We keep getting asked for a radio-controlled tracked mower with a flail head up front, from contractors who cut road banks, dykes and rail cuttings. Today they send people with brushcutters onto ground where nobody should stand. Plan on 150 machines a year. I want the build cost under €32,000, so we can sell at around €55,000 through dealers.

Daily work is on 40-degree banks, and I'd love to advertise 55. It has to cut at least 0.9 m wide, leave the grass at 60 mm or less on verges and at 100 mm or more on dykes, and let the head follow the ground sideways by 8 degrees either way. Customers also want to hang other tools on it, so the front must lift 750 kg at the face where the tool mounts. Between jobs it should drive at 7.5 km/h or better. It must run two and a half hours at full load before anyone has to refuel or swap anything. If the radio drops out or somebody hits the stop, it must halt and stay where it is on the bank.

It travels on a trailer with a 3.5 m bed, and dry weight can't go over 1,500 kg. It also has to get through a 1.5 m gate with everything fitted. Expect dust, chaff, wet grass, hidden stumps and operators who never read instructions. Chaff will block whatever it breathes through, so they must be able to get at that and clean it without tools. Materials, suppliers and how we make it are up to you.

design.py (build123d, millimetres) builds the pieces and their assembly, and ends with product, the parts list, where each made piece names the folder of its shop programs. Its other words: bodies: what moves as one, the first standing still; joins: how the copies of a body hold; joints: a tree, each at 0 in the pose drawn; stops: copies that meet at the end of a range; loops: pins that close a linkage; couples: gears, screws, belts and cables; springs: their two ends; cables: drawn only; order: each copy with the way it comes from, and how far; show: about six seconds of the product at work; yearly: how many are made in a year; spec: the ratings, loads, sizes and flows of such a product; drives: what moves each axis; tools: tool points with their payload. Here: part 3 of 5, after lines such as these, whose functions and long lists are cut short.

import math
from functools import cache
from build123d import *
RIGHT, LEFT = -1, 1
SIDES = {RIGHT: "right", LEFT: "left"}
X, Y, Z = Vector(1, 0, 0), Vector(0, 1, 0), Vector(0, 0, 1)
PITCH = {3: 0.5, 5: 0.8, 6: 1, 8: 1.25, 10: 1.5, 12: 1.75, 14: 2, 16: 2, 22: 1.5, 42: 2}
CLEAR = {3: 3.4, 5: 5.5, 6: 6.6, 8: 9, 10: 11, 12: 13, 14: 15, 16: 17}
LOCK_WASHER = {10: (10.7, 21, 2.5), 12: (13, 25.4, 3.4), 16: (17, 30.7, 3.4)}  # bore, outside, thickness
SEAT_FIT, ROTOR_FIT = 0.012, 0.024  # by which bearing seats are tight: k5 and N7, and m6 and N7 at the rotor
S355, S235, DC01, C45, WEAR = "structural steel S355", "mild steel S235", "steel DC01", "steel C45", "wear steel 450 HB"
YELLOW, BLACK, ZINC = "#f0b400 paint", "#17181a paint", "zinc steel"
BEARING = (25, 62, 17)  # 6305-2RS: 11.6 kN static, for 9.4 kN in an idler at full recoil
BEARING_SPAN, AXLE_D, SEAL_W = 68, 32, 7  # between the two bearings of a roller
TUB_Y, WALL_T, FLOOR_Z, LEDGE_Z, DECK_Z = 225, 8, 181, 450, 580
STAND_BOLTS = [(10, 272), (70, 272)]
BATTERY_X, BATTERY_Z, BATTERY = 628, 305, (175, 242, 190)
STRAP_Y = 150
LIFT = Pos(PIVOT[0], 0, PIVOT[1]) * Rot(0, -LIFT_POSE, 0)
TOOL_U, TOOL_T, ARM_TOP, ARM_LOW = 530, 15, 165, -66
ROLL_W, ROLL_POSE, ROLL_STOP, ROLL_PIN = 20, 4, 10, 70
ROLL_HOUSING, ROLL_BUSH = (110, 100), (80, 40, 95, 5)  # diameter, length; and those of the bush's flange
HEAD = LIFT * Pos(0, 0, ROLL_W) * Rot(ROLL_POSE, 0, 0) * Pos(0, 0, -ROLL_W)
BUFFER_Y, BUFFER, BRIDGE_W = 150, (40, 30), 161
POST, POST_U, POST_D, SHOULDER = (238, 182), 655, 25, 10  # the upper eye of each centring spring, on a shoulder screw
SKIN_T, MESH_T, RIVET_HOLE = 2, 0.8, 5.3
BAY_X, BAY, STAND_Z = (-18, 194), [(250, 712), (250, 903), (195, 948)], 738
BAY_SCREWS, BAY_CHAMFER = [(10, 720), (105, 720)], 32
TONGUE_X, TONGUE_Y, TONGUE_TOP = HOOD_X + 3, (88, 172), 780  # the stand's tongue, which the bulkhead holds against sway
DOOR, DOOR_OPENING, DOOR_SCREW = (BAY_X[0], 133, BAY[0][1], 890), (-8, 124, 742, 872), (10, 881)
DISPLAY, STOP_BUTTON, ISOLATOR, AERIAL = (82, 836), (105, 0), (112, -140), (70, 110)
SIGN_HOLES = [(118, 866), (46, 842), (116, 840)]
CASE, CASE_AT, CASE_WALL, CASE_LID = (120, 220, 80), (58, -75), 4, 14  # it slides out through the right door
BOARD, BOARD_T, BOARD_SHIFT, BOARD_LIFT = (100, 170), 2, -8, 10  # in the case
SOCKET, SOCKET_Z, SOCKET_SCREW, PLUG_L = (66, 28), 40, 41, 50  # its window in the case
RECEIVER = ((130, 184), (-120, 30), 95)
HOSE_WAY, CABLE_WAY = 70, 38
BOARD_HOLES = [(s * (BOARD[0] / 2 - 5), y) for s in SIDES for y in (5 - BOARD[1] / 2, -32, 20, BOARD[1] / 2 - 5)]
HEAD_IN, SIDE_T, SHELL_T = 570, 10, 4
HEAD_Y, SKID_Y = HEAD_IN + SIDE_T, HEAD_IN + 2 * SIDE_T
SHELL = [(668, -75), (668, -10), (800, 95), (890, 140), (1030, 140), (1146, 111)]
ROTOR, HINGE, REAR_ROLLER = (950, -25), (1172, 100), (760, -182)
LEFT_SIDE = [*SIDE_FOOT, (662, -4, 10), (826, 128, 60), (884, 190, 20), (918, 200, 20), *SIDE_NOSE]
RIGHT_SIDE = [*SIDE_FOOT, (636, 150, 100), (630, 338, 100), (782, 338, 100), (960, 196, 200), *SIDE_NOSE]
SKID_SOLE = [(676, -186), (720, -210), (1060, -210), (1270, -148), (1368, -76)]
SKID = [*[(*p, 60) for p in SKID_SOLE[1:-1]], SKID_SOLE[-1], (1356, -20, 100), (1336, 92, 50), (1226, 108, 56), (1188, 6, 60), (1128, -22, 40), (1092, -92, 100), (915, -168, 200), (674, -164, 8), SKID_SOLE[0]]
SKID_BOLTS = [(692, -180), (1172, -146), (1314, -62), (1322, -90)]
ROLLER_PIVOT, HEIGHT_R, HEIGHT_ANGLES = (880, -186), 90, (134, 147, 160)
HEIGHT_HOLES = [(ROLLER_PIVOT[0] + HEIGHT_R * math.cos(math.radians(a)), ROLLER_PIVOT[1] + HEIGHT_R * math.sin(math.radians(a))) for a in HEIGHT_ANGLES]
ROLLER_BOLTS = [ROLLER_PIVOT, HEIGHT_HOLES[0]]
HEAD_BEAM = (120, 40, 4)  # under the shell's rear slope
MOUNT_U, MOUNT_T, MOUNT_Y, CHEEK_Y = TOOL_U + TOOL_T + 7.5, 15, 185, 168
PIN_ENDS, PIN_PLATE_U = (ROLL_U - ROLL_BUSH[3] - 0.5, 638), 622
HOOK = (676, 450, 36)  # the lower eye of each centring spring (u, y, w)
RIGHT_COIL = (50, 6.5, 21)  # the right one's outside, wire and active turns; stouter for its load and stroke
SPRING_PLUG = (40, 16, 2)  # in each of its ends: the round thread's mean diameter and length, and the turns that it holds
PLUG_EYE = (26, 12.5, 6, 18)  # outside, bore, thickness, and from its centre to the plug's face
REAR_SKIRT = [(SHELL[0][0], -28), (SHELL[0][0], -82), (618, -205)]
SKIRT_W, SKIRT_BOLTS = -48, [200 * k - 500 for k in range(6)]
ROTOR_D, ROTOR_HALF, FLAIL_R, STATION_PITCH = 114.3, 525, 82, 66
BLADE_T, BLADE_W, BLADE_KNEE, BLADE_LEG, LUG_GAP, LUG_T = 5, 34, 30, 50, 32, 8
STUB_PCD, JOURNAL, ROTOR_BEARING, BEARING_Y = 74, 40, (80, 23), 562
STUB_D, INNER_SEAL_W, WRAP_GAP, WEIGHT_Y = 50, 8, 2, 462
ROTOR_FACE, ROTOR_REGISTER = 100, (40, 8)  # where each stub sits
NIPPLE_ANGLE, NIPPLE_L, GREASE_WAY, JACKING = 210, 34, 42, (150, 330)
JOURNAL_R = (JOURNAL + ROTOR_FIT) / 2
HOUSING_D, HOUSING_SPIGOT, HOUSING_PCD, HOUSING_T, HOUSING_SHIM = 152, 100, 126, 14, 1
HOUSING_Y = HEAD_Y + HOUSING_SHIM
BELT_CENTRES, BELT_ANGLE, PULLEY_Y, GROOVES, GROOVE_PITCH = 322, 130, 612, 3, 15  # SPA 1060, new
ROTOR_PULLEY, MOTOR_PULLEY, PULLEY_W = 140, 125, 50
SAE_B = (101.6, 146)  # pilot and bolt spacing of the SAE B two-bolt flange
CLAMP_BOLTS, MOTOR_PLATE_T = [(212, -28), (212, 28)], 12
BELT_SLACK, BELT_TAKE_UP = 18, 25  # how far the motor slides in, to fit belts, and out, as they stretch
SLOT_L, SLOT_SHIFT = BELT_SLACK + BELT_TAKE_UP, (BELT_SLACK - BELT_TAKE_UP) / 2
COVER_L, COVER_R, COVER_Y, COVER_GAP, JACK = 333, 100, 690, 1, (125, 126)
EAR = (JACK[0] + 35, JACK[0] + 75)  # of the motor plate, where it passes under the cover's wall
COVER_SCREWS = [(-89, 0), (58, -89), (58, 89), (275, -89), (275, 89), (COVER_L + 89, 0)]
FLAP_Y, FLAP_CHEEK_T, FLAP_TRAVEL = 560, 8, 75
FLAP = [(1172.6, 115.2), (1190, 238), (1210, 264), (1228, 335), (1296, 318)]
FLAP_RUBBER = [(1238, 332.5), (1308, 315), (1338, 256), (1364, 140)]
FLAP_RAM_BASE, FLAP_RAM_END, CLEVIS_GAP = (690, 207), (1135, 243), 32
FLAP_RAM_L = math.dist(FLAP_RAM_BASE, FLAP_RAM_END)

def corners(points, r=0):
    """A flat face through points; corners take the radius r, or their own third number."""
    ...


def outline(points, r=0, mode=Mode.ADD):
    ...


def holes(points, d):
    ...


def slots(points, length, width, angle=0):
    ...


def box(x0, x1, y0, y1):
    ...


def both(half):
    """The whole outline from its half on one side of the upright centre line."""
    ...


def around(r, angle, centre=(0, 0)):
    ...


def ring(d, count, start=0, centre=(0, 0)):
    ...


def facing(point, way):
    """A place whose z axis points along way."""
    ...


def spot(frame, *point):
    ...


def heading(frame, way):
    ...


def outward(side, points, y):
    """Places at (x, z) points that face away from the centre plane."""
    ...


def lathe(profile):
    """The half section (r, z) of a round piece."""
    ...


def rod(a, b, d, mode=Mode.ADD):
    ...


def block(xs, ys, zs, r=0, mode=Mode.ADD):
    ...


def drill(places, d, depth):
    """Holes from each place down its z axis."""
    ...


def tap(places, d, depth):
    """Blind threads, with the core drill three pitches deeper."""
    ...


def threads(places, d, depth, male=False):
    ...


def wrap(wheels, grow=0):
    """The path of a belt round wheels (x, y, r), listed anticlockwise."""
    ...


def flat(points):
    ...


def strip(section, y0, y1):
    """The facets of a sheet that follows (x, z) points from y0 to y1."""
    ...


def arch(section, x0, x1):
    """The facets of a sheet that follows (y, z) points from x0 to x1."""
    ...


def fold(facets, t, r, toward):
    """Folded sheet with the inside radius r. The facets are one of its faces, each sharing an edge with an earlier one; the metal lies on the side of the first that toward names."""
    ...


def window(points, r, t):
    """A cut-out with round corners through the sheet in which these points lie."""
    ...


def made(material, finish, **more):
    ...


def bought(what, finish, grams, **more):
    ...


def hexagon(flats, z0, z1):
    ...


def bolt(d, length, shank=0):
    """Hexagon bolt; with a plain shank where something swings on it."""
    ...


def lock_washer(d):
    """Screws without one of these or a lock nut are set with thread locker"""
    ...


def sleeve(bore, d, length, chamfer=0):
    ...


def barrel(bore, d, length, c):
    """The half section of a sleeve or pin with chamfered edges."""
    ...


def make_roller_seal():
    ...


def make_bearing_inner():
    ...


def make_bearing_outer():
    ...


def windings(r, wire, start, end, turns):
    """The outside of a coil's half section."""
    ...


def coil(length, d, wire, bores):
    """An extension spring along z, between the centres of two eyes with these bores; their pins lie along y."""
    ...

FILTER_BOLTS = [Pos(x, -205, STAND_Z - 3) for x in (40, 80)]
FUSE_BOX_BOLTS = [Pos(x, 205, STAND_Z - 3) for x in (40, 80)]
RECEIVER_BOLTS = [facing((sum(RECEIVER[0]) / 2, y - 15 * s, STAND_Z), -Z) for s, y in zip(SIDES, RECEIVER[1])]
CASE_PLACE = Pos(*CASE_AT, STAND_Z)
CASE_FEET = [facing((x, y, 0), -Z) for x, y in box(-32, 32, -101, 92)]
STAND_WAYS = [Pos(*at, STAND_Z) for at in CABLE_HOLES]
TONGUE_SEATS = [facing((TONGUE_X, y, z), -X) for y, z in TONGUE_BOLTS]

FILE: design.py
@made(S235, BLACK)
def make_bay_stand():
    (x0, x1), y, foot = (BAY_X[0] + 2, BAY_X[1] - 2), BAY[0][0], LEDGE_Z + 3
    leg = [(x0, STAND_Z), (x0, foot), (92, foot), (92, 545), (150, 560), (150, 690), (x1, 700), (x1, STAND_Z)]
    top = [(x0, -y), (x1, -y), (x1, TONGUE_Y[0]), (TONGUE_X, TONGUE_Y[0]), (TONGUE_X, TONGUE_Y[1]), (x1, TONGUE_Y[1]), (x1, y), (x0, y)]
    with BuildPart() as p:
        fold([[(x, v, STAND_Z) for x, v in top], *[[(x, s * y, z) for x, z in leg] for s in SIDES],
              *[[(x, s * v, foot) for x, v in box(x0, 92, y, y + 40)] for s in SIDES], [(TONGUE_X, v, z) for v, z in box(*TONGUE_Y, STAND_Z, TONGUE_TOP)]], 3, 3, -Z)
        drill(TONGUE_SEATS, CLEAR[8] + 1, 3)
        for s in SIDES:
            for pane in (box(12, 128, 594, 672), box(6, 70, 480, 545)):
                window([(x, s * y, z) for x, z in pane], 10, 3)
            drill(outward(s, BAY_SCREWS, y), CLEAR[6], 3)
            drill([Pos(x, s * v, foot) for x, v in STAND_BOLTS], CLEAR[8], 3)
        drill([Pos(*tuple(place.position)[:2], STAND_Z) for place in FILTER_BOLTS + FUSE_BOX_BOLTS + RECEIVER_BOLTS + [CASE_PLACE * foot for foot in CASE_FEET]], CLEAR[6], 3)
        drill(STAND_WAYS, CABLE_WAY, 3)
    return p.part


@made(S235, BLACK)
def make_stand_shelf():
    with BuildPart() as p:
        with BuildSketch():
            outline([(BAY_X[0] + 2, 0), (130, 0), (130, 22, 5), (BAY_X[0] + 2, 22, 5)])
        extrude(amount=5)
    return p.part


BAY_EDGE = both(BAY)
DISPLAY_SCREWS = [(DISPLAY[0] + dx, DISPLAY[1]) for dx in (-36, 36)]


@made(DC01, YELLOW)
def make_bay_cover():
    facets = [[(x + BAY_CHAMFER * (x == BAY_X[0] and z == BAY[2][1]), y, z) for x, y, z in facet] for facet in arch(BAY_EDGE, *BAY_X)]
    with BuildPart() as p:
        fold([facets[k] for k in (2, 1, 3, 0, 4)], SKIN_T, 3, Z)
        for s in SIDES:
            window([(x, s * BAY[0][0], z) for x, z in box(*DOOR_OPENING)], 5, SKIN_T)
            drill(outward(s, [*BAY_SCREWS, DOOR_SCREW], BAY[0][0] + SKIN_T), CLEAR[6], SKIN_T)
        drill([Pos(*at, BAY[2][1] + SKIN_T) for at in (STOP_BUTTON, ISOLATOR, AERIAL)], 22.4, SKIN_T)
    return p.part


def bay_door():
    outline(box(*DOOR), 3)
    holes([*BAY_SCREWS, DOOR_SCREW], CLEAR[6])


@made(DC01, YELLOW)
def make_right_bay_door():
    with BuildPart() as p:
        with BuildSketch():
            bay_door()
            holes(SIGN_HOLES, 4)
        extrude(amount=SKIN_T)
    return p.part


@made(DC01, YELLOW)
def make_left_bay_door():
    with BuildPart() as p:
        with BuildSketch():
            bay_door()
            holes(DISPLAY_SCREWS, CLEAR[5])
            holes([DISPLAY], 24)
        extrude(amount=SKIN_T)
    return p.part


@made(DC01, YELLOW)
def make_bay_back():
    (y, foot), (_, knee), (inner, top) = BAY
    slant = lambda v, z: (BAY_X[0] + BAY_CHAMFER * (z - knee) / (top - knee), v, z)
    with BuildPart() as p:
        fold([[(BAY_X[0], v, z) for v, z in both([(y, foot), (y, knee - 6), (y - 1, knee - 4), (y - 1, knee)])],
              [slant(v, z) for v, z in both([(y - 1, knee), (inner + 1, top - 1.2), (inner - 2, top)])]], SKIN_T, 2, X)
    return p.part


@made(DC01, YELLOW)
def make_bay_front():
    with BuildPart() as p:
        with BuildSketch():
            outline(both([BAY[0], (*BAY[1], 3), (*BAY[2], 3)]))
            outline(box(TONGUE_Y[0] - 3, TONGUE_Y[1] + 3, BAY[0][1] - 3, STAND_Z + 2), 2, Mode.SUBTRACT)  # for the stand's tongue
        extrude(amount=SKIN_T)
    return p.part


@made(DC01, YELLOW)
def make_visor():
    with BuildPart() as p:
        with BuildSketch():
            outline(both([(60, 0), (56, 26, 4)]))
        extrude(amount=SKIN_T)
    return p.part


def panel_part(profile):
    """A fitting for a 22 mm hole; the panel's face is z = 0."""
    with BuildPart() as p:
        revolve(lathe([(0, -38), (9.5, -38), (9.5, -14), (11, -14), (11, 0), *profile]), Axis.Z)
    return p.part


PANEL_THREAD = threads([Location()], 22, 14, True)


@bought("emergency stop button 60 mm, two NC contacts 12 V 10 A, M22x1.5", "#c81e1e plastic", 90, material="PA6", threads=PANEL_THREAD)
def make_stop_button():
    return panel_part([(17, 0), (17, 12), (12, 12), (12, 20), (33, 20), (33, 36, 3), (16, 44, 20), (0, 44)])


@bought("battery isolator 12 V 200 A with red key, M22x1.5", "#c81e1e plastic", 150, material="PA6", threads=PANEL_THREAD)
def make_isolator():
    with BuildPart() as p:
        add(panel_part([(15, 0), (15, 12), (7, 14), (7, 22), (0, 22)]))
        block((-20, 20), (-4, 4), (18, 38), 3)
    return p.part


@bought("stub aerial 434 MHz, M22x1.5 base", "black plastic", 45, material="TPE", threads=PANEL_THREAD)
def make_aerial():
    return panel_part([(15, 0), (15, 8), (7, 14), (6, 62, 4), (0, 62)])


@bought("panel nut M22x1.5", "black plastic", 6, material="PA6", threads=threads([Pos(0, 0, 7)], 22, 7))
def make_panel_nut():
    with BuildPart() as p:
        hexagon(29, 0, 7)
        rod((0, 0, 0), (0, 0, 7), 22, Mode.SUBTRACT)
    return p.part


DISPLAY_THREADS = [facing((dx, 0, 0), -Z) for dx in (-36, 36)]


@bought("engine display 4.3 inch, 12 V 3 W, IP67", "#39423f plastic", 280, material="PC", threads=threads(DISPLAY_THREADS, 5, 9))
def make_display():
    with BuildPart() as p:
        block((-50, 50), (-46, 46), (0, 14), 3)
        block((-42, 42), (-34, 34), (13, 14), mode=Mode.SUBTRACT)
        rod((0, 0, 0), (0, 0, -16), 20)
        drill(DISPLAY_THREADS, 5, 9)
    return p.part


@bought("radio receiver 434 MHz, IP67, with tilt sensor, two monitored stop contacts, start contact and serial output, 12 V 2 W", "#3b3f44 plastic", 600, material="PA6-GF30", threads=threads(RECEIVER_BOLTS, 6, 12))
def make_receiver():
    with BuildPart() as p:
        block(*RECEIVER[:2], (STAND_Z, STAND_Z + RECEIVER[2]), 5)
        drill(RECEIVER_BOLTS, 6, 12)
    return p.part


CONTROLLER_CASE = "die-cast enclosure 220 x 120 x 80, IP67, with lid gasket, vent membrane, board bosses and a socket window"
CASE_RIM = CASE[2] - CASE_LID
LID_SCREWS = [Pos(s * (CASE[0] / 2 - 7), k * (CASE[1] / 2 - 7), CASE_RIM) for s in SIDES for k in SIDES]
BOARD_BOSSES = [Pos(x, y + BOARD_SHIFT, BOARD_LIFT) for x, y in BOARD_HOLES]
SOCKET_PLACE = facing((0, CASE[1] / 2, SOCKET_Z), Y)
SOCKET_SCREWS = [SOCKET_PLACE * Pos(s * SOCKET_SCREW, 0, 0) for s in SIDES]


def case_half(z0, z1, floor):
    """Walls and corner posts from z0 to z1, and a floor or roof from this height."""
    edge = lambda margin: corners(box(margin - CASE[0] / 2, CASE[0] / 2 - margin, margin - CASE[1] / 2, CASE[1] / 2 - margin), 7 - margin)
    extrude(Pos(0, 0, z0) * (edge(0) - edge(CASE_WALL)), amount=z1 - z0, dir=Z)
    extrude(Pos(0, 0, floor) * edge(0), amount=CASE_WALL, dir=Z)
    for x, y, _ in (place.position for place in LID_SCREWS):
        rod((x, y, z0), (x, y, z1), 13)


@bought(CONTROLLER_CASE, "aluminium", 950, material="aluminium A380", threads=threads(CASE_FEET, 6, 10) + threads(LID_SCREWS, 5, 14) + threads(SOCKET_SCREWS, 5, 9) + threads(BOARD_BOSSES, 3, 8))
def make_controller_case():
    with BuildPart() as p:
        case_half(0, CASE_RIM, 0)
        for place, d, height in [(boss, 7, BOARD_LIFT) for boss in BOARD_BOSSES] + [(foot, 12, 13) for foot in CASE_FEET]:
            rod((place.position.X, place.position.Y, 0), (place.position.X, place.position.Y, height), d)
        block((-47, 47), (CASE[1] / 2 - 12, CASE[1] / 2), (SOCKET_Z - 20, SOCKET_Z + 20))
        extrude(SOCKET_PLACE * corners(box(-SOCKET[0] / 2, SOCKET[0] / 2, -SOCKET[1] / 2, SOCKET[1] / 2), 4), amount=12, dir=-Y, mode=Mode.SUBTRACT)
        for places, d, depth in ((CASE_FEET, 6, 10), (LID_SCREWS, 5, 14), (SOCKET_SCREWS, 5, 9), (BOARD_BOSSES, 3, 8)):
            drill(places, d, depth)
    return p.part


@bought(CONTROLLER_CASE, "aluminium", 380, material="aluminium A380")
def make_controller_lid():
    with BuildPart() as p:
        case_half(CASE_RIM, CASE[2], CASE[2] - CASE_WALL)
        drill([place * Pos(0, 0, CASE_LID) for place in LID_SCREWS], CLEAR[5], CASE_LID)
    return p.part


@bought("keyed 60-way socket and plug with jack screw and flange gasket, IP67, 12 V 7.5 A a contact", "black plastic", 160, material="PA6-GF30")
def make_controller_plug():
    """Both halves, along z from the case's wall."""
    with BuildPart() as p:
        for (width, height), z0, z1 in (((SOCKET[0] - 1, SOCKET[1] - 1), -16, 0), ((2 * SOCKET_SCREW + 12, SOCKET[1] + 12), 0, 4), ((SOCKET[0] + 2, SOCKET[1] + 4), 4, PLUG_L)):
            with BuildSketch(Plane.XY.offset(z0)):
                RectangleRounded(width, height, 4)
            extrude(amount=z1 - z0)
        drill([Pos(s * SOCKET_SCREW, 0, 4) for s in SIDES], CLEAR[5], 4)
    return p.part


@made("FR4", "green")
def make_control_board():
    with BuildPart() as p:
        with BuildSketch():
            Rectangle(*BOARD)
            holes(BOARD_HOLES, 3.2)
        extrude(amount=BOARD_T)
    return p.part

@bought("starter battery 12 V 60 Ah, 242 x 175 x 190", "black plastic", 15000, material="PP")
def make_battery():
    length, width, height = BATTERY
    with BuildPart() as p:
        block((-length / 2, length / 2), (-width / 2, width / 2), (0, height), 4)
        for s in SIDES:
            block((-length / 2, -length / 2 + 50), (s * (width / 2 - 50), s * width / 2), (height - 20, height), mode=Mode.SUBTRACT)
            rod((-length / 2 + 25, s * (width / 2 - 25), height - 20), (-length / 2 + 25, s * (width / 2 - 25), height - 2), 18)
    return p.part


def battery_terminal(cap):
    with BuildPart() as p:
        add(sleeve(18, 28, 16))
        block((-14, 14), (-14, 14), (17, cap), 2)
        block((10, 20), (-8, 8), (2, cap - 2))
    return p.part


@bought("battery clamp with a 300 A and an 80 A cube fuse and insulating boot", "#b01818 plastic", 190, material="brass C360")
def make_plus_terminal():
    return battery_terminal(42)


@bought("battery clamp", "steel", 90, material="brass C360")
def make_minus_terminal():
    return battery_terminal(24)


BATTERY_POSTS = {s: Pos(BATTERY_X - BATTERY[0] / 2 + 25, s * (BATTERY[1] / 2 - 25), BATTERY_Z + BATTERY[2] - 18) for s in SIDES}


@made(S235, BLACK)
def make_battery_strap():
    y, top = BATTERY[1] / 2, BATTERY[2]
    with BuildPart() as p:
        fold(arch(both([(STRAP_Y + 18, 0), (y, 0), (y, top)]), -20, 20), 3, 3, Z)
        drill([Pos(0, s * STRAP_Y, 3) for s in SIDES], CLEAR[8], 3)
    return p.part


# ---------------------------------------------------------------- Flail head
def on_belt(points):
    """(u, w) of points of the belt drive."""
    return [around(l, BELT_ANGLE + 90, around(a, BELT_ANGLE, ROTOR)) for a, l in points]


CUTTER = around(BELT_CENTRES, BELT_ANGLE, ROTOR)
FLAP_BOLTS = [facing((1266, 250 * k - 500, 325.5), (1, 0, 4)) for k in range(5)]
MOTOR_BOLTS = [(BELT_CENTRES, s * SAE_B[1] / 2) for s in SIDES]


def side_plate(edge):
    outline(edge)
    holes([ROTOR], HOUSING_SPIGOT + 0.4)
    holes(ring(HOUSING_PCD, 6, 0, ROTOR) + SKID_BOLTS, 10)
    holes([ROLLER_PIVOT, *HEIGHT_HOLES, HINGE], CLEAR[10])


@made(S355, YELLOW)
def make_left_side_plate():
    with BuildPart() as p:
        with BuildSketch():
            side_plate(LEFT_SIDE)
        extrude(amount=SIDE_T)
    return p.part


@made(S355, YELLOW)
def make_right_side_plate():
    with BuildPart() as p:
        with BuildSketch():
            side_plate(RIGHT_SIDE)
            slots(on_belt([(BELT_CENTRES - SLOT_SHIFT, 0)]), SAE_B[0] + 1 + SLOT_L, SAE_B[0] + 1, BELT_ANGLE)
            slots(on_belt([(a - SLOT_SHIFT, l) for a, l in MOTOR_BOLTS]), CLEAR[12] + SLOT_L, CLEAR[12], BELT_ANGLE)
            holes(on_belt(CLAMP_BOLTS), 10)
        extrude(amount=SIDE_T)
    return p.part


def skirt_bolts(u):
    return [facing((u, y, SKIRT_W), -X) for y in SKIRT_BOLTS]


@made(S355, YELLOW)
def make_head_shell():
    with BuildPart() as p:
        fold(strip(SHELL, -HEAD_IN, HEAD_IN), SHELL_T, 6, X)
        drill(skirt_bolts(SHELL[0][0]), CLEAR[8], SHELL_T)
    return p.part


def on_slope(u):
    (u0, w0), (u1, w1) = SHELL[1:3]
    return u, w0 + (u - u0) * (w1 - w0) / (u1 - u0)


SLOPE = Vector(SHELL[2][0] - SHELL[1][0], 0, SHELL[2][1] - SHELL[1][1])
HEAD_BEAM_PLACE = Location(Plane(Vector(SHELL[1][0], 0, SHELL[1][1]) + SLOPE / 2, SLOPE, Y)) * Pos(0, SHELL_T + HEAD_BEAM[1] / 2, 0)


@made(S355, YELLOW)
def make_head_beam():
    """It lies under the mount's cheeks and takes their moment out to the side plates in torsion: 60 MPa with 9 kN on one skid."""
    width, depth, wall = HEAD_BEAM
    with BuildPart() as p:
        with BuildSketch():
            RectangleRounded(width, depth, 2 * wall)
            RectangleRounded(width - 2 * wall, depth - 2 * wall, wall, mode=Mode.SUBTRACT)
        extrude(amount=HEAD_IN, both=True)
    return p.part


@made(S355, YELLOW)
def make_mount_plate():
    with BuildPart() as p:
        with BuildSketch():
            outline(box(-MOUNT_Y, MOUNT_Y, -66, BRIDGE_W), 4)
            holes([(0, ROLL_W)], ROLL_PIN + 0.3)
        extrude(amount=MOUNT_T)
    return p.part


@made(S355, YELLOW)
def make_mount_cheek():
    with BuildPart() as p:
        with BuildSketch():
            outline([(MOUNT_U + MOUNT_T, -58), (650, -12), on_slope(674), on_slope(782), (782, 104), (722, BRIDGE_W), (MOUNT_U + MOUNT_T, BRIDGE_W)])
        extrude(amount=8)
    return p.part


@made(S355, YELLOW)
def make_mount_bridge():
    with BuildPart() as p:
        with BuildSketch():
            outline([(u, y) for y, u in both([(MOUNT_Y, TOOL_U - 16), (MOUNT_Y, 722)])], 6)
            holes([(TOOL_U + TOOL_T / 2, s * BUFFER_Y) for s in SIDES], 8)
            for s in SIDES:
                outline(box(590, 690, s * 55, s * 145)[::s], 12, Mode.SUBTRACT)
        extrude(amount=8)
    return p.part


@made(S355, "steel")
def make_roll_pin():
    """160 MPa when the tracks push one skid against a stump with 9 kN."""
    with BuildPart() as p:
        revolve(lathe(barrel(0, ROLL_PIN, PIN_ENDS[1] - PIN_ENDS[0], 1)), Axis.Z)
        tap([facing((0, 0, 0), -Z)], 16, 32)
    return p.part


@made(S355, YELLOW)
def make_pin_plate():
    with BuildPart() as p:
        with BuildSketch():
            outline(box(-CHEEK_Y, CHEEK_Y, -32, 110))
            holes([(0, ROLL_W)], ROLL_PIN + 0.3)
        extrude(amount=10)
    return p.part


@made(S355, ZINC)
def make_roll_washer():
    return sleeve(CLEAR[16], ROLL_BUSH[2] + 5, 8)


@bought("rubber buffer 40 x 30 with M8 stud", "black rubber", 70, material="rubber", threads=threads([Location()], 8, 8, True))
def make_roll_buffer():
    with BuildPart() as p:
        rod((0, 0, 0), (0, 0, BUFFER[1]), BUFFER[0])
        rod((0, 0, 0), (0, 0, -8), 8)
    return p.part


@made(S355, YELLOW)
def make_spring_lug():
    u, w = HOOK[0] + SHOULDER / 2, HOOK[2]
    with BuildPart() as p:
        with BuildSketch():
            outline([on_slope(u), on_slope(u + 32), (u + 32, w + 13, 10), (u, w + 13, 3)])
        extrude(amount=20)
        tap([facing((u, w, 10), -X)], 10, 19)
    return p.part


SPRING_ENDS = [(Vector(POST_U, s * POST[0], POST[1]), Vector(spot(LIFT.inverse() * HEAD, HOOK[0], s * HOOK[1], HOOK[2]))) for s in SIDES]
SPRING_SPANS = {s: (hook - post).length for s, (post, hook) in zip(SIDES, SPRING_ENDS)}


# The belt drive hangs on the right, so that spring is the stronger one, and the lifted head lies level
@bought("extension spring 6.5 x 50 x 205 with screwed-in eye plugs, 21 active coils of TDSiCr wire 1760 MPa, zinc flake, 10.5 N/mm, 220 N initial tension, drawn out to 277", ZINC, 1260, material="spring steel")
def make_right_centring_spring():
    """Its end turns are screwed onto steel plugs, so the wire has no hook to tire. The eyes' bores are rounded and greased, and rock on the shoulder screws."""
    (d, wire, turns), (plug_d, plug_l, held), (eye_d, bore, t, neck) = RIGHT_COIL, SPRING_PLUG, PLUG_EYE
    length, r = SPRING_SPANS[RIGHT], d / 2
    start, end = neck, length - neck
    runs = [(start, start + plug_l, held), (start + plug_l, end - plug_l, turns), (end - plug_l, end, held)]
    ribs = [point for run in runs for point in windings(r, wire, *run)]
    with BuildPart() as p:
        with BuildSketch(Plane.XZ):
            Circle(eye_d / 2)
            Rectangle(eye_d, neck, align=(Align.CENTER, Align.MIN))
            holes([(0, 0)], bore)
        extrude(amount=t / 2, both=True)
        fillet(p.edges().filter_by(GeomType.CIRCLE).group_by(SortBy.RADIUS)[0], 2.5)
        rod((0, 0, start), (0, 0, start + plug_l), plug_d)
        mirror(about=Plane.XY.offset(length / 2))
        revolve(lathe([(r - wire, start), *ribs, (r - wire / 2, end), (r - wire, end)]), Axis.Z)  # the turns are drawn as rings
    return p.part


@bought("extension spring 4 x 36 x 205 with eyes, 2.2 N/mm, 45 N initial tension, drawn out to 240", ZINC, 380, material="spring steel")
def make_left_centring_spring():
    return coil(SPRING_SPANS[LEFT], 36, 4, (12.4, 12.4))


def rib(section):
    with BuildPart() as p:
        fold(strip(section, 0, 28), 5, 8, Z)
    return p.part


@made(S235, YELLOW)
def make_left_rib():
    return rib([(1145, 20), (978, 76), (876, 48), (812, -56)])


@made(S235, YELLOW)
def make_right_rib():
    return rib([(1174, 20), (1136, 40), (1012, 84)])


@made(S235, YELLOW)
def make_lower_rib():
    return rib([(772, -118), (750, -76), (754, -38)])


@made(S355, BLACK)
def make_skid_plate():
    with BuildPart() as p:
        with BuildSketch():
            outline(SKID)
            holes(SKID_BOLTS + ROLLER_BOLTS[:1], CLEAR[10])
        extrude(amount=SIDE_T)
    return p.part


@made(S355, BLACK)
def make_skid_sole():
    with BuildPart() as p:
        fold(strip(SKID_SOLE, -27, 27), 6, 60, -Z)
    return p.part


@made(S355, BLACK)
def make_skid_rib():
    with BuildPart() as p:
        with BuildSketch():
            outline([(0, 0), (34, 0), (34, 8), (8, 60), (0, 60)])
        extrude(amount=6)
    return p.part


@made("rubber NR", "#262626 rubber")
def make_rear_skirt():
    with BuildPart() as p:
        fold(strip(REAR_SKIRT, 3 - HEAD_IN, HEAD_IN - 3), 6, 50, -X)
        drill(skirt_bolts(SHELL[0][0] - 6), CLEAR[8], 6)
    return p.part


def clamp_strip(spots, d):
    with BuildPart() as p:
        with BuildSketch():
            RectangleRounded(2 * FLAP_Y, 36, 3)
            holes([(y, 0) for y in spots], CLEAR[d])
        extrude(amount=4)
    return p.part


@made(S235, YELLOW)
def make_skirt_strip():
    return clamp_strip(SKIRT_BOLTS, 8)


# Rotor
@made(S355, BLACK)
def make_rotor_tube():
    """Cold-drawn tube to EN 10305-1, ordered by its bore, which holds 0.2 mm."""
    return sleeve(ROTOR_D - 12, ROTOR_D, 2 * ROTOR_HALF - 12)


def rotor_end(seat):
    """Origin on the face that takes the stub, and seat is the profile there. The rim runs round the bearing's housing and up to the side plate, so that nothing winds on the stub."""
    rim, bore = HEAD_IN - ROTOR_HALF - 3, HOUSING_SPIGOT / 2 + WRAP_GAP
    with BuildPart() as p:
        revolve(lathe([(15, -26), (50, -26), (51, -25), (51, -6), (57.5, -6), (57.5, rim - 1), (56.5, rim), (bore + 1, rim), (bore, rim - 1), (bore, 1), *seat, (15, -ROTOR_REGISTER[1])]), Axis.Z)
        drill([Pos(x, y, 1) for x, y in ring(STUB_PCD, 4, 45)], 10, 27)
    return p.part


@made(S355, BLACK)
def make_rotor_end():
    """Its face and register are cut in line with the other end's after the rotor is welded and straightened."""
    bore, depth = ROTOR_REGISTER
    return rotor_end([(ROTOR_FACE / 2, 1), (ROTOR_FACE / 2, 0), (bore / 2, 0), (bore / 2, -depth)])


@made(S235, BLACK)
def make_balance_weight():
    """The rotor is balanced on its stubs, in two planes, to ISO 21940 G6.3. The two weights of each plane are moved round the tube until
    they cancel up to 7,500 g mm, and welded there; on a true rotor they lie opposite each other."""
    with BuildPart() as p:
        with BuildSketch():
            Circle(ROTOR_D / 2 + 12)
            outline([(0, 0), around(100, -30), around(100, 30)], mode=Mode.INTERSECT)
            holes([(0, 0)], ROTOR_D + 0.1)
        extrude(amount=10)
    return p.part


@made(S355, BLACK)
def make_flail_lug():
    with BuildPart() as p:
        with BuildSketch():
            outline([(44, -32), (FLAIL_R + 18, -15, 16), (FLAIL_R + 18, 15, 16), (44, 32)])
            holes([(0, 0)], ROTOR_D + 0.1)
            holes([(FLAIL_R, 0)], 12.3)
        extrude(amount=LUG_T)
    return p.part


BLADE_EYE = facing(Vector(-1, 0, 1).normalized() * BLADE_KNEE, (1, 0, 1)) * Pos(0, 0, BLADE_T)  # on the face that looks away from its twin


@made(C45, "blackened steel")
def make_flail_blade():
    """The cutting leg lies flat and is bevelled on both edges, as the rotor reverses."""
    half, top = BLADE_W / 2, Vector(-1, 0, 1).normalized()
    eye = [top * a + Y * y for a, y in ((0, -half), (BLADE_KNEE + 7, -half), (BLADE_KNEE + 16, -8), (BLADE_KNEE + 16, 8), (BLADE_KNEE + 7, half), (0, half))]
    with BuildPart() as p:
        fold([[(x, y, 0) for x, y in box(0, BLADE_LEG, -half, half)], eye], BLADE_T, 10, Z)
        drill([BLADE_EYE], 12.5, BLADE_T + 1)
        for s in SIDES:
            extrude(flat([(12, s * half, 1), (12, s * half, BLADE_T + 1), (12, s * (half - BLADE_T * math.sqrt(3)), BLADE_T + 1)]), amount=BLADE_LEG, dir=X, mode=Mode.SUBTRACT)
    return p.part


@made(C45, "blackened steel")
def make_flail_bush():
    return sleeve(12.4, 20, LUG_GAP / 2 - BLADE_T - 0.8)


def stub(end):
    """Origin on the rotor's end face; end is the profile outside the bearing."""
    seat, r = BEARING_Y - ROTOR_HALF, JOURNAL_R
    with BuildPart() as p:
        revolve(lathe([(0, -6), (19, -6), (19.98, -5), (19.98, 0), (48, 0), (48, 12), (STUB_D / 2, 12), (STUB_D / 2, seat - 1), (STUB_D / 2 - 1, seat), (r, seat), *end]), Axis.Z)
        drill([Pos(x, y, 12) for x, y in ring(STUB_PCD, 4, 45)], CLEAR[10], 12)
    return p.part


PULLEY_SEAT = PULLEY_Y - ROTOR_HALF


@made("alloy steel 42CrMo4", "steel")
def make_idle_stub():
    tip = BEARING_Y + ROTOR_BEARING[1] + 1 - ROTOR_HALF
    return stub([(JOURNAL_R, tip - 1), (JOURNAL_R - 1, tip), (0, tip)])


def keyseat(d, width, depth, z0, z1):
    """Cuts the seat of a DIN 6885 A key on the +x side of a shaft."""
    with BuildSketch(Plane((d / 2 - depth, 0, (z0 + z1) / 2), Z, X)) as seat:
        SlotOverall(z1 - z0, width)
    extrude(seat.sketch, amount=depth, mode=Mode.SUBTRACT)


@made("alloy steel 42CrMo4", "steel")
def make_drive_stub():
    tip = PULLEY_SEAT + PULLEY_W - 1
    with BuildPart() as p:
        add(stub([(JOURNAL_R, PULLEY_SEAT), (17.47, PULLEY_SEAT), (17.47, tip - 1), (16.5, tip), (0, tip)]))
        keyseat(35, 10, 5, PULLEY_SEAT + 4, PULLEY_SEAT + 44)
        tap([Pos(0, 0, tip)], 12, 24)
    return p.part


def key(width, height):
    with BuildPart() as p:
        with BuildSketch(Plane((0, 0, 0), Z, X)):
            SlotOverall(40, width)
        extrude(amount=height)
    return p.part


@bought("parallel key DIN 6885 A 10 x 8 x 40", "steel", 24, material="steel")
def make_rotor_key():
    return key(10, 8)


@bought("parallel key DIN 6885 A 8 x 7 x 40", "steel", 17, material="steel")
def make_motor_key():
    return key(8, 7)


NIPPLE = Rot(0, 0, NIPPLE_ANGLE) * facing((HOUSING_D / 2, 0, HOUSING_T / 2), X)


@made(C45, "#5f7358 paint")
def make_bearing_housing():
    """Origin under the flange. Grease enters between the bearing and the outer seal, and leaves under the inner seal's lip; two screws in the flange jack it off."""
    seat, mouth, floor = (ROTOR_BEARING[0] - ROTOR_FIT) / 2, BEARING_Y - HOUSING_Y - INNER_SEAL_W - 3, BEARING_Y + ROTOR_BEARING[1] - HOUSING_Y
    with BuildPart() as p:
        revolve(lathe([(seat + 1, mouth), (HOUSING_SPIGOT / 2 - 1, mouth), (HOUSING_SPIGOT / 2, mouth + 1), (HOUSING_SPIGOT / 2, 0), (HOUSING_D / 2, 0), (HOUSING_D / 2, HOUSING_T - 1), (HOUSING_D / 2 - 1, HOUSING_T),
                       (50, HOUSING_T), (46, 20), (27, 20), (25.96, 19), (25.96, floor + 7), (36, floor + 7), (36, floor), (seat, floor), (seat, mouth + 1)]), Axis.Z)
        drill([Pos(x, y, HOUSING_T) for x, y in ring(HOUSING_PCD, 6)], CLEAR[10], HOUSING_T)
        drill([Pos(*around(HOUSING_PCD / 2, angle), HOUSING_T) for angle in JACKING], 8, HOUSING_T)
        drill([NIPPLE], 6 - PITCH[6], GREASE_WAY)
        drill([NIPPLE], 6, 9)
    return p.part


@bought("grease nipple DIN 71412 M6, extended to 34 mm", ZINC, 10, material="steel", threads=threads([Location()], 6, 6, True))
def make_grease_nipple():
    with BuildPart() as p:
        revolve(lathe([(0, -6), (3, -6), (3, 0), (4, 0), (4, NIPPLE_L - 8), (2.4, NIPPLE_L - 6), (3.25, NIPPLE_L - 3), (2, NIPPLE_L), (0, NIPPLE_L)]), Axis.Z)
        hexagon(9, 0, 6)
    return p.part


@made(DC01, ZINC)
def make_housing_shim():
    """Its thickness is chosen to suit the welded shell, so that the rotor's bearings aren't pinched."""
    with BuildPart() as p:
        with BuildSketch():
            Circle(HOUSING_D / 2)
            holes([(0, 0)], HOUSING_SPIGOT + 0.4)
            holes(ring(HOUSING_PCD, 6), CLEAR[10])
        extrude(amount=HOUSING_SHIM)
    return p.part


ROLLER_BEARING = "spherical roller bearing 22208 E C3, 40 x 80 x 23"  # good for 8,000 rpm; the two leave the warm rotor 0.6 mm of end float


@bought(ROLLER_BEARING, "steel", 190, material="steel")
def make_rotor_bearing_inner():
    return sleeve(JOURNAL, 54, ROTOR_BEARING[1])


@bought(ROLLER_BEARING, "steel", 340, material="steel")
def make_rotor_bearing_outer():
    return sleeve(54.2, *ROTOR_BEARING)


@bought("radial shaft seal 40 x 52 x 7, NBR", "black rubber", 15, material="rubber NBR")
def make_shaft_seal():
    return sleeve(JOURNAL, 52, 7)


@bought("radial shaft seal with dust lip 50 x 80 x 8, NBR", "black rubber", 45, material="rubber NBR")
def make_inner_seal():
    return sleeve(STUB_D, ROTOR_BEARING[0], INNER_SEAL_W)


@bought("sealing end cap 52 x 7", "#5f7358 paint", 25, material="steel")
def make_end_cap():
    with BuildPart() as p:
        revolve(lathe([(0, 5), (24, 5), (24, 0), (26, 0), (26, 7), (14, 7), (12, 11), (0, 11)]), Axis.Z)
    return p.part


def vee(r, z, depth):
    """The section of an SPA belt or groove on the pitch radius r, from its outer edge inward."""
    top, lean = r + 2.75, math.tan(math.radians(19))
    return [(top, z - 6.35), (top - depth, z - 6.35 + depth * lean), (top - depth, z + 6.35 - depth * lean), (top, z + 6.35)]


GROOVE_Z = [PULLEY_W / 2 + (k - 1) * GROOVE_PITCH for k in range(GROOVES)]


def pulley(d, bore, key_w, key_to):
    top, r = d / 2 + 2.75, bore / 2
    with BuildPart() as p:
        revolve(lathe([(r + 1, 0), (top - 1, 0), (top, 1), *[point for z in GROOVE_Z for point in vee(d / 2, z, 14)], (top, PULLEY_W - 1), (top - 1, PULLEY_W), (r + 1, PULLEY_W), (r, PULLEY_W - 1), (r, 1)]), Axis.Z)
        block((0, key_to), (-key_w / 2, key_w / 2), (0, PULLEY_W), mode=Mode.SUBTRACT)
    return p.part


@made("cast iron", "blackened steel")
def make_rotor_pulley():
    return pulley(ROTOR_PULLEY, 35, 10, 20.8)


@made("cast iron", "blackened steel")
def make_motor_pulley():
    return pulley(MOTOR_PULLEY, 25, 8, 15.8)


def vee_belt(wheels):
    path = wrap(wheels)
    start, way = path.position_at(0), path.tangent_at(0)
    with BuildPart() as p:
        sweep(flat([start + way.cross(Z) * r + Z * z for r, z in vee(0, 0, 10)]), path)
    return p.part


@bought("cogged V-belt XPA 1060", "black rubber", 120, material="rubber")
def make_drive_belt():
    return vee_belt([(0, 0, ROTOR_PULLEY / 2), (BELT_CENTRES, 0, MOTOR_PULLEY / 2)])


CUTTER_MOTOR = "reversible hydraulic gear motor 30 cc, 250 bar, 3000 rpm, SAE B flange, with outrigger bearing, anti-cavitation valves and case drain"
MOTOR_SEAT = PULLEY_Y - HEAD_IN


@bought(CUTTER_MOTOR, BLACK, 8200, material="cast iron")
def make_cutter_motor():
    """Origin on the flange's face; its bolts lie along y."""
    with BuildPart() as p:
        with BuildSketch():
            outline([(-64, -30, 30), (-18, -89, 16), (18, -89, 16), (64, -30, 30), (64, 30, 30), (18, 89, 16), (-18, 89, 16), (-64, 30, 30)])
            holes([(0, l) for _, l in MOTOR_BOLTS], CLEAR[12])
        extrude(amount=-14)
        rod((0, 0, 0), (0, 0, SIDE_T + 8), SAE_B[0] - 0.05)
        block((-62, 62), (-52, 52), (-165, -10), 16)
        block((55, 84), (-45, 45), (-140, -45), 5)  # valve block with the ports
        rod((0, 0, -60), (0, 0, 20), 32.2, Mode.SUBTRACT)
    return p.part


@bought(CUTTER_MOTOR, "steel", 900, material="steel", threads=threads([Pos(0, 0, MOTOR_SEAT + PULLEY_W - 1)], 12, 24))
def make_cutter_motor_shaft():
    with BuildPart() as p:
        rod((0, 0, -59.9), (0, 0, MOTOR_SEAT), 32)
        rod((0, 0, MOTOR_SEAT), (0, 0, MOTOR_SEAT + PULLEY_W - 1), 24.94)
        keyseat(25, 8, 4, MOTOR_SEAT + 4, MOTOR_SEAT + 44)
        tap([Pos(0, 0, MOTOR_SEAT + PULLEY_W - 1)], 12, 24)
    return p.part


@made(S355, YELLOW)
def make_motor_plate():
    """Beside its ear it stands behind the notch in the cover's wall, wherever it is set."""
    a, inside, tip = BELT_CENTRES, COVER_R - 4, JACK[1] + 20
    nose = [(a - 66, 52), (a - 14, 88), (a + 16, 88), (a + 64, 34)]
    with BuildPart() as p:
        with BuildSketch():
            outline([(EAR[0], -52), *[(x, -l) for x, l in nose], *nose[::-1], (EAR[1] + 40, 52), (EAR[1] + 40, inside), (EAR[1], inside, 1), (EAR[1], tip), (EAR[0], tip), (EAR[0], inside, 1),
                     (EAR[0] - 45, inside), (EAR[0] - 45, 64), (EAR[0], 40)], 6)
            holes([(a, 0)], SAE_B[0] + 0.3)
            holes(MOTOR_BOLTS, 12)
            slots([(along + SLOT_SHIFT, l) for along, l in CLAMP_BOLTS], CLEAR[10] + SLOT_L, CLEAR[10])
        extrude(amount=MOTOR_PLATE_T)
    return p.part


@made(S355, YELLOW)
def make_jack_lug():
    with BuildPart() as p:
        with BuildSketch():
            outline([(-18, 0), (18, 0), (18, 40, 8), (-18, 40, 8)])
            holes([(0, 22)], 10)
        extrude(amount=10)
    return p.part


@made(S355, YELLOW)
def make_jack_pad():
    with BuildPart() as p:
        with BuildSketch():
            outline([(-15, 0), (15, 0), (15, 26, 6), (-15, 26, 6)])
        extrude(amount=10)
    return p.part


@made(S235, YELLOW)
def make_cover_spacer():
    with BuildPart() as p:
        Cylinder(6, COVER_Y - HEAD_Y, align=(Align.CENTER, Align.CENTER, Align.MIN))
        tap([Pos(0, 0, COVER_Y - HEAD_Y)], 6, 14)
    return p.part


@made(DC01, YELLOW)
def make_belt_cover():
    with BuildSketch() as vent:
        for r in range(25, 76, 10):
            add(Face(Wire.make_circle(r + 2.5), [Wire.make_circle(r - 2.5)]))
        for angle in (0, 90):
            Rectangle(170, 9, rotation=angle, mode=Mode.SUBTRACT)
        Circle(8)
    with BuildPart() as p:
        with BuildSketch():
            with Locations((COVER_L / 2, 0)):
                SlotCenterToCenter(COVER_L, 2 * COVER_R)
            with Locations((0, 0), (COVER_L, 0)):
                add(vent.sketch, mode=Mode.SUBTRACT)
            holes(COVER_SCREWS, CLEAR[6])
        extrude(amount=2)
    return p.part


def cover_wall(a0, a1):
    """The belt cover's wall between two places along it, with notches for the motor plate's ear and the grease nipple. Origin on the rotor's axis."""
    nipple = COVER_R / math.tan(math.radians(NIPPLE_ANGLE - BELT_ANGLE))
    with BuildPart() as p:
        with BuildSketch():
            with Locations((COVER_L / 2, 0)):
                SlotCenterToCenter(COVER_L, 2 * COVER_R)
                SlotCenterToCenter(COVER_L, 2 * COVER_R - 4, mode=Mode.SUBTRACT)
            outline(box(a0, a1, -2 * COVER_R, 2 * COVER_R), mode=Mode.INTERSECT)
        extrude(amount=COVER_Y - HEAD_Y - COVER_GAP)
        for ends in ((EAR[0] - BELT_SLACK - 1, EAR[1] + BELT_TAKE_UP + 1), (nipple - 6, nipple + 6)):
            block(ends, (0, 2 * COVER_R), (0, MOTOR_PLATE_T), mode=Mode.SUBTRACT)
    return p.part


@made(DC01, YELLOW)
def make_cover_wall():
    return cover_wall(-2 * COVER_R, COVER_L / 2)


@made(DC01, YELLOW)
def make_upper_cover_wall():
    return cover_wall(COVER_L / 2, COVER_L + 2 * COVER_R)


# Rear roller
REAR_ROLLER_D, REAR_ROLLER_HALF = 101.6, 548


@made(S355, BLACK)
def make_rear_roller_tube():
    return sleeve(REAR_ROLLER_D - 7.2, REAR_ROLLER_D, 2 * REAR_ROLLER_HALF - 10)


@made(S355, BLACK)
def make_rear_roller_end():
    seat = (BEARING[1] - SEAT_FIT) / 2
    with BuildPart() as p:
        revolve(lathe([(27, -26), (46, -26), (47, -25), (47, -5), (51, -5), (51, -1), (50, 0), (seat + 1, 0), (seat, -1), (seat, -BEARING[2] - 2), (27, -BEARING[2] - 2)]), Axis.Z)
    return p.part


@made(S355, BLACK)
def make_roller_bracket():
    with BuildPart() as p:
        with BuildSketch():
            outline([(734, -206), (898, -202), (898, -174), (828, -98), (794, -110), (734, -166)], 10)
            holes([REAR_ROLLER], 20.3)
            holes(ROLLER_BOLTS, 10)
        extrude(amount=10)
    return p.part


@made(S355, "steel")
def make_roller_stub():
    """Origin on the bracket's inner face."""
    seat, r = HEAD_IN - 10 - REAR_ROLLER_HALF + 2, (BEARING[0] + SEAT_FIT) / 2
    with BuildPart() as p:
        revolve(lathe([(0, -8), (9, -8), (10, -7), (10, 0), (16, 0), (16, seat), (r, seat), (r, seat + BEARING[2] + 1), (r - 1, seat + BEARING[2] + 2), (0, seat + BEARING[2] + 2)]), Axis.Z)
    return p.part


# Front flap
@made(S355, YELLOW)
def make_flap():
    with BuildPart() as p:
        fold(strip(FLAP, -FLAP_Y, FLAP_Y), 3, 6, X)
        drill(FLAP_BOLTS, CLEAR[6], 3)
    return p.part


@made(S355, YELLOW)
def make_flap_tube():
    return sleeve(21, 30, 2 * FLAP_Y)


@made(S355, YELLOW)
def make_flap_cheek():
    with BuildPart() as p:
        with BuildSketch():
            outline([(1150, 81, 18), (1190, 78, 18), (1246, 276, 10), (1280, 270, 8), (1296, 238, 10), (1328, 254, 10), (1296, 316, 12), (1222, 334, 6)])
            holes([HINGE], 20.4)
        extrude(amount=FLAP_CHEEK_T)
    return p.part


@made(C45, "steel")
def make_hinge_bar():
    with BuildPart() as p:
        Cylinder(10, 2 * HEAD_IN)
        tap([facing((0, 0, s * HEAD_IN), Z * s) for s in SIDES], 10, 22)
    return p.part


@made(S355, YELLOW)
def make_flap_lug():
    on_flap = lambda f: tuple(a + (b - a) * f for a, b in zip(*FLAP[:2]))
    u, w = FLAP_RAM_END
    with BuildPart() as p:
        with BuildSketch():
            outline([on_flap(0.35), on_flap(0.95), (u + 12, w + 24, 18), (u - 26, w + 16, 20), (u - 18, w - 20, 18)])
            holes([FLAP_RAM_END], 16.4)
        extrude(amount=8)
    return p.part


@made(S355, YELLOW)
def make_flap_ram_lug():
    foot = BRIDGE_W + 8 - FLAP_RAM_BASE[1]
    with BuildPart() as p:
        with BuildSketch():
            outline([(-50, foot), (28, foot), (22, 22, 18), (-20, 22, 18)])
            holes([(0, 0)], 16.4)
        extrude(amount=8)
    return p.part


@made("rubber NR", "#262626 rubber")
def make_flap_skirt():
    with BuildPart() as p:
        fold(strip(FLAP_RUBBER, -FLAP_Y - FLAP_CHEEK_T, FLAP_Y + FLAP_CHEEK_T), 6, 30, Z)
        drill([place * Pos(0, 0, 6) for place in FLAP_BOLTS], CLEAR[6], 6)
    return p.part


@made(S235, YELLOW)
def make_flap_strip():
    return clamp_strip([place.position.Y for place in FLAP_BOLTS], 6)


FLAP_RAM = "double-acting hydraulic cylinder 32/20 x 167, 200 bar"


@bought(FLAP_RAM, BLACK, 1900, material="steel")
def make_flap_ram():
    with BuildPart() as p:
        rod((0, 0.5 - CLEVIS_GAP / 2, 0), (0, CLEVIS_GAP / 2 - 0.5, 0), 34)
        rod((0, 0, 0), (0, 0, 42), 24)
        revolve(lathe([(0, 40), (18, 40), (21, 43), (21, 332), (18, 335), (10.05, 335), (10.05, 60), (0, 60)]), Axis.Z)
        for z in (62, 312):
            rod((14, 0, z), (32, 0, z), 18)  # ports
        rod((0, -20, 0), (0, 20, 0), 16.1, Mode.SUBTRACT)
    return p.part


@bought(FLAP_RAM, "chrome", 1000, material="steel")
def make_flap_rod():
    with BuildPart() as p:
        rod((0, 0.5 - CLEVIS_GAP / 2, FLAP_RAM_L), (0, CLEVIS_GAP / 2 - 0.5, FLAP_RAM_L), 34)
        rod((0, 0, 70), (0, 0, FLAP_RAM_L), 20)
        rod((0, -20, FLAP_RAM_L), (0, 20, FLAP_RAM_L), 16.1, Mode.SUBTRACT)
    return p.part


flail_bolt, ram_bolt = bolt(12, 65, 46), bolt(16, 70, 46)

# ================================================================ Where each copy sits, and the order in which it goes in
PLACES, BODIES, JOINS, ORDER = {}, {"frame": []}, [], []
JOINTS, STOPS, LOOPS, COUPLES, SPRINGS, DRIVES = [], [], [], [], [], []


class Stage:
    """A sub-assembly that is built aside. Places and ways are given in its frame; without a way, a copy comes down its own z axis."""

    def __init__(self, name, body="frame", frame=Location()):
        self.name, self.body, self.frame, self.steps = name, body, frame, []

    def note(self, make, place, body=None):
        PLACES.setdefault(make.piece, []).append(self.frame * place)
        name = f"{make.piece}-{len(PLACES[make.piece])}"
        BODIES.setdefault(body or self.body, []).append(name)
        return name

    def step(self, names, way, travel, **more):
        step = {"put": list(names), "from": heading(self.frame, Vector(way)), "travel": travel, **more}
        self.steps.append(step)
        return step

    def put(self, make, places=Location(), way=None, travel=60, body=None, **joined):
        """Puts copies in; weld=, press= and the like name the copies to which each is joined."""
        names, last = [], None
        for place in places if isinstance(places, list) else [places]:
            names.append(self.note(make, place, body))
            own = heading(place, Z) if way is None else way
            if last and last["from"] == heading(self.frame, Vector(own)):
                last["put"].append(names[-1])
            else:
                last = self.step(names[-1:], own, travel)
        for how, others in joined.items():
            JOINS.extend([name, other, how] for name in names for other in others)
        return names

    def lock(self, make, d, places, **more):
        """Screws on lock washers."""
        self.put(lock_washer(d), places, **more)
        self.put(make, [place * Pos(0, 0, LOCK_WASHER[d][2]) for place in places], **more)

    def unit(self, parts, place, way=None, travel=60):
        """The fixed and the moving part of one bought unit, each with its body."""
        names = [self.note(make, place, body) for make, body in parts]
        self.step(names, heading(place, Z) if way is None else way, travel)
        return names

    def wind(self, make, place, body=None, how="wound"):
        """Tracks and belts are endless, and are levered on while their tensioner is slack"""
        name = self.note(make, place, body)
        self.steps.append({"put": [name], "in_place": how})
        return name

    def take(self, stage, way, travel):
        ORDER.append({"group": stage.name, "steps": stage.steps})
        self.step(["@" + stage.name], way, travel)

    def detour(self, *moves):
        """Gives the last step several straight moves, from its place outward."""
        self.steps[-1] = {"put": self.steps[-1]["put"], "path": [heading(self.frame, Vector(move)) for move in moves]}


def joint(name, on, at, axis, frame=Location(), kind="hinge", **more):
    """A joint that moves the body of its own name."""
    JOINTS.append({"name": name, "type": kind, "on": on, "moves": name, "at": spot(frame, *at), "axis": heading(frame, Vector(axis)), **more})


def copies(make):
    return [make().moved(place) for place in PLACES[make.piece]]


mower = Stage("mower")

def on_bearings(stage, make_axle, make_spacer, length, centre, y, wheel, fixed):
    """Slides an axle into a wheel, and fits a bearing, a seal and a spacer from each end."""
    (shaft,) = stage.put(make_axle, facing((centre[0], y - length / 2, centre[1]), Y), Y, 200, fixed)
    for s in SIDES:
        seat = facing((centre[0], y + s * BEARING_SPAN / 2, centre[1]), Y * s)
        inner, outer = stage.unit([(make_bearing_inner, fixed), (make_bearing_outer, None)], seat)
        JOINS.extend([[inner, shaft, "press"], [outer, wheel, "press"]])
        stage.put(make_roller_seal, seat * Pos(0, 0, BEARING[2] + 1), press=[wheel])
        stage.put(make_spacer, seat * Pos(0, 0, BEARING[2]), body=fixed)
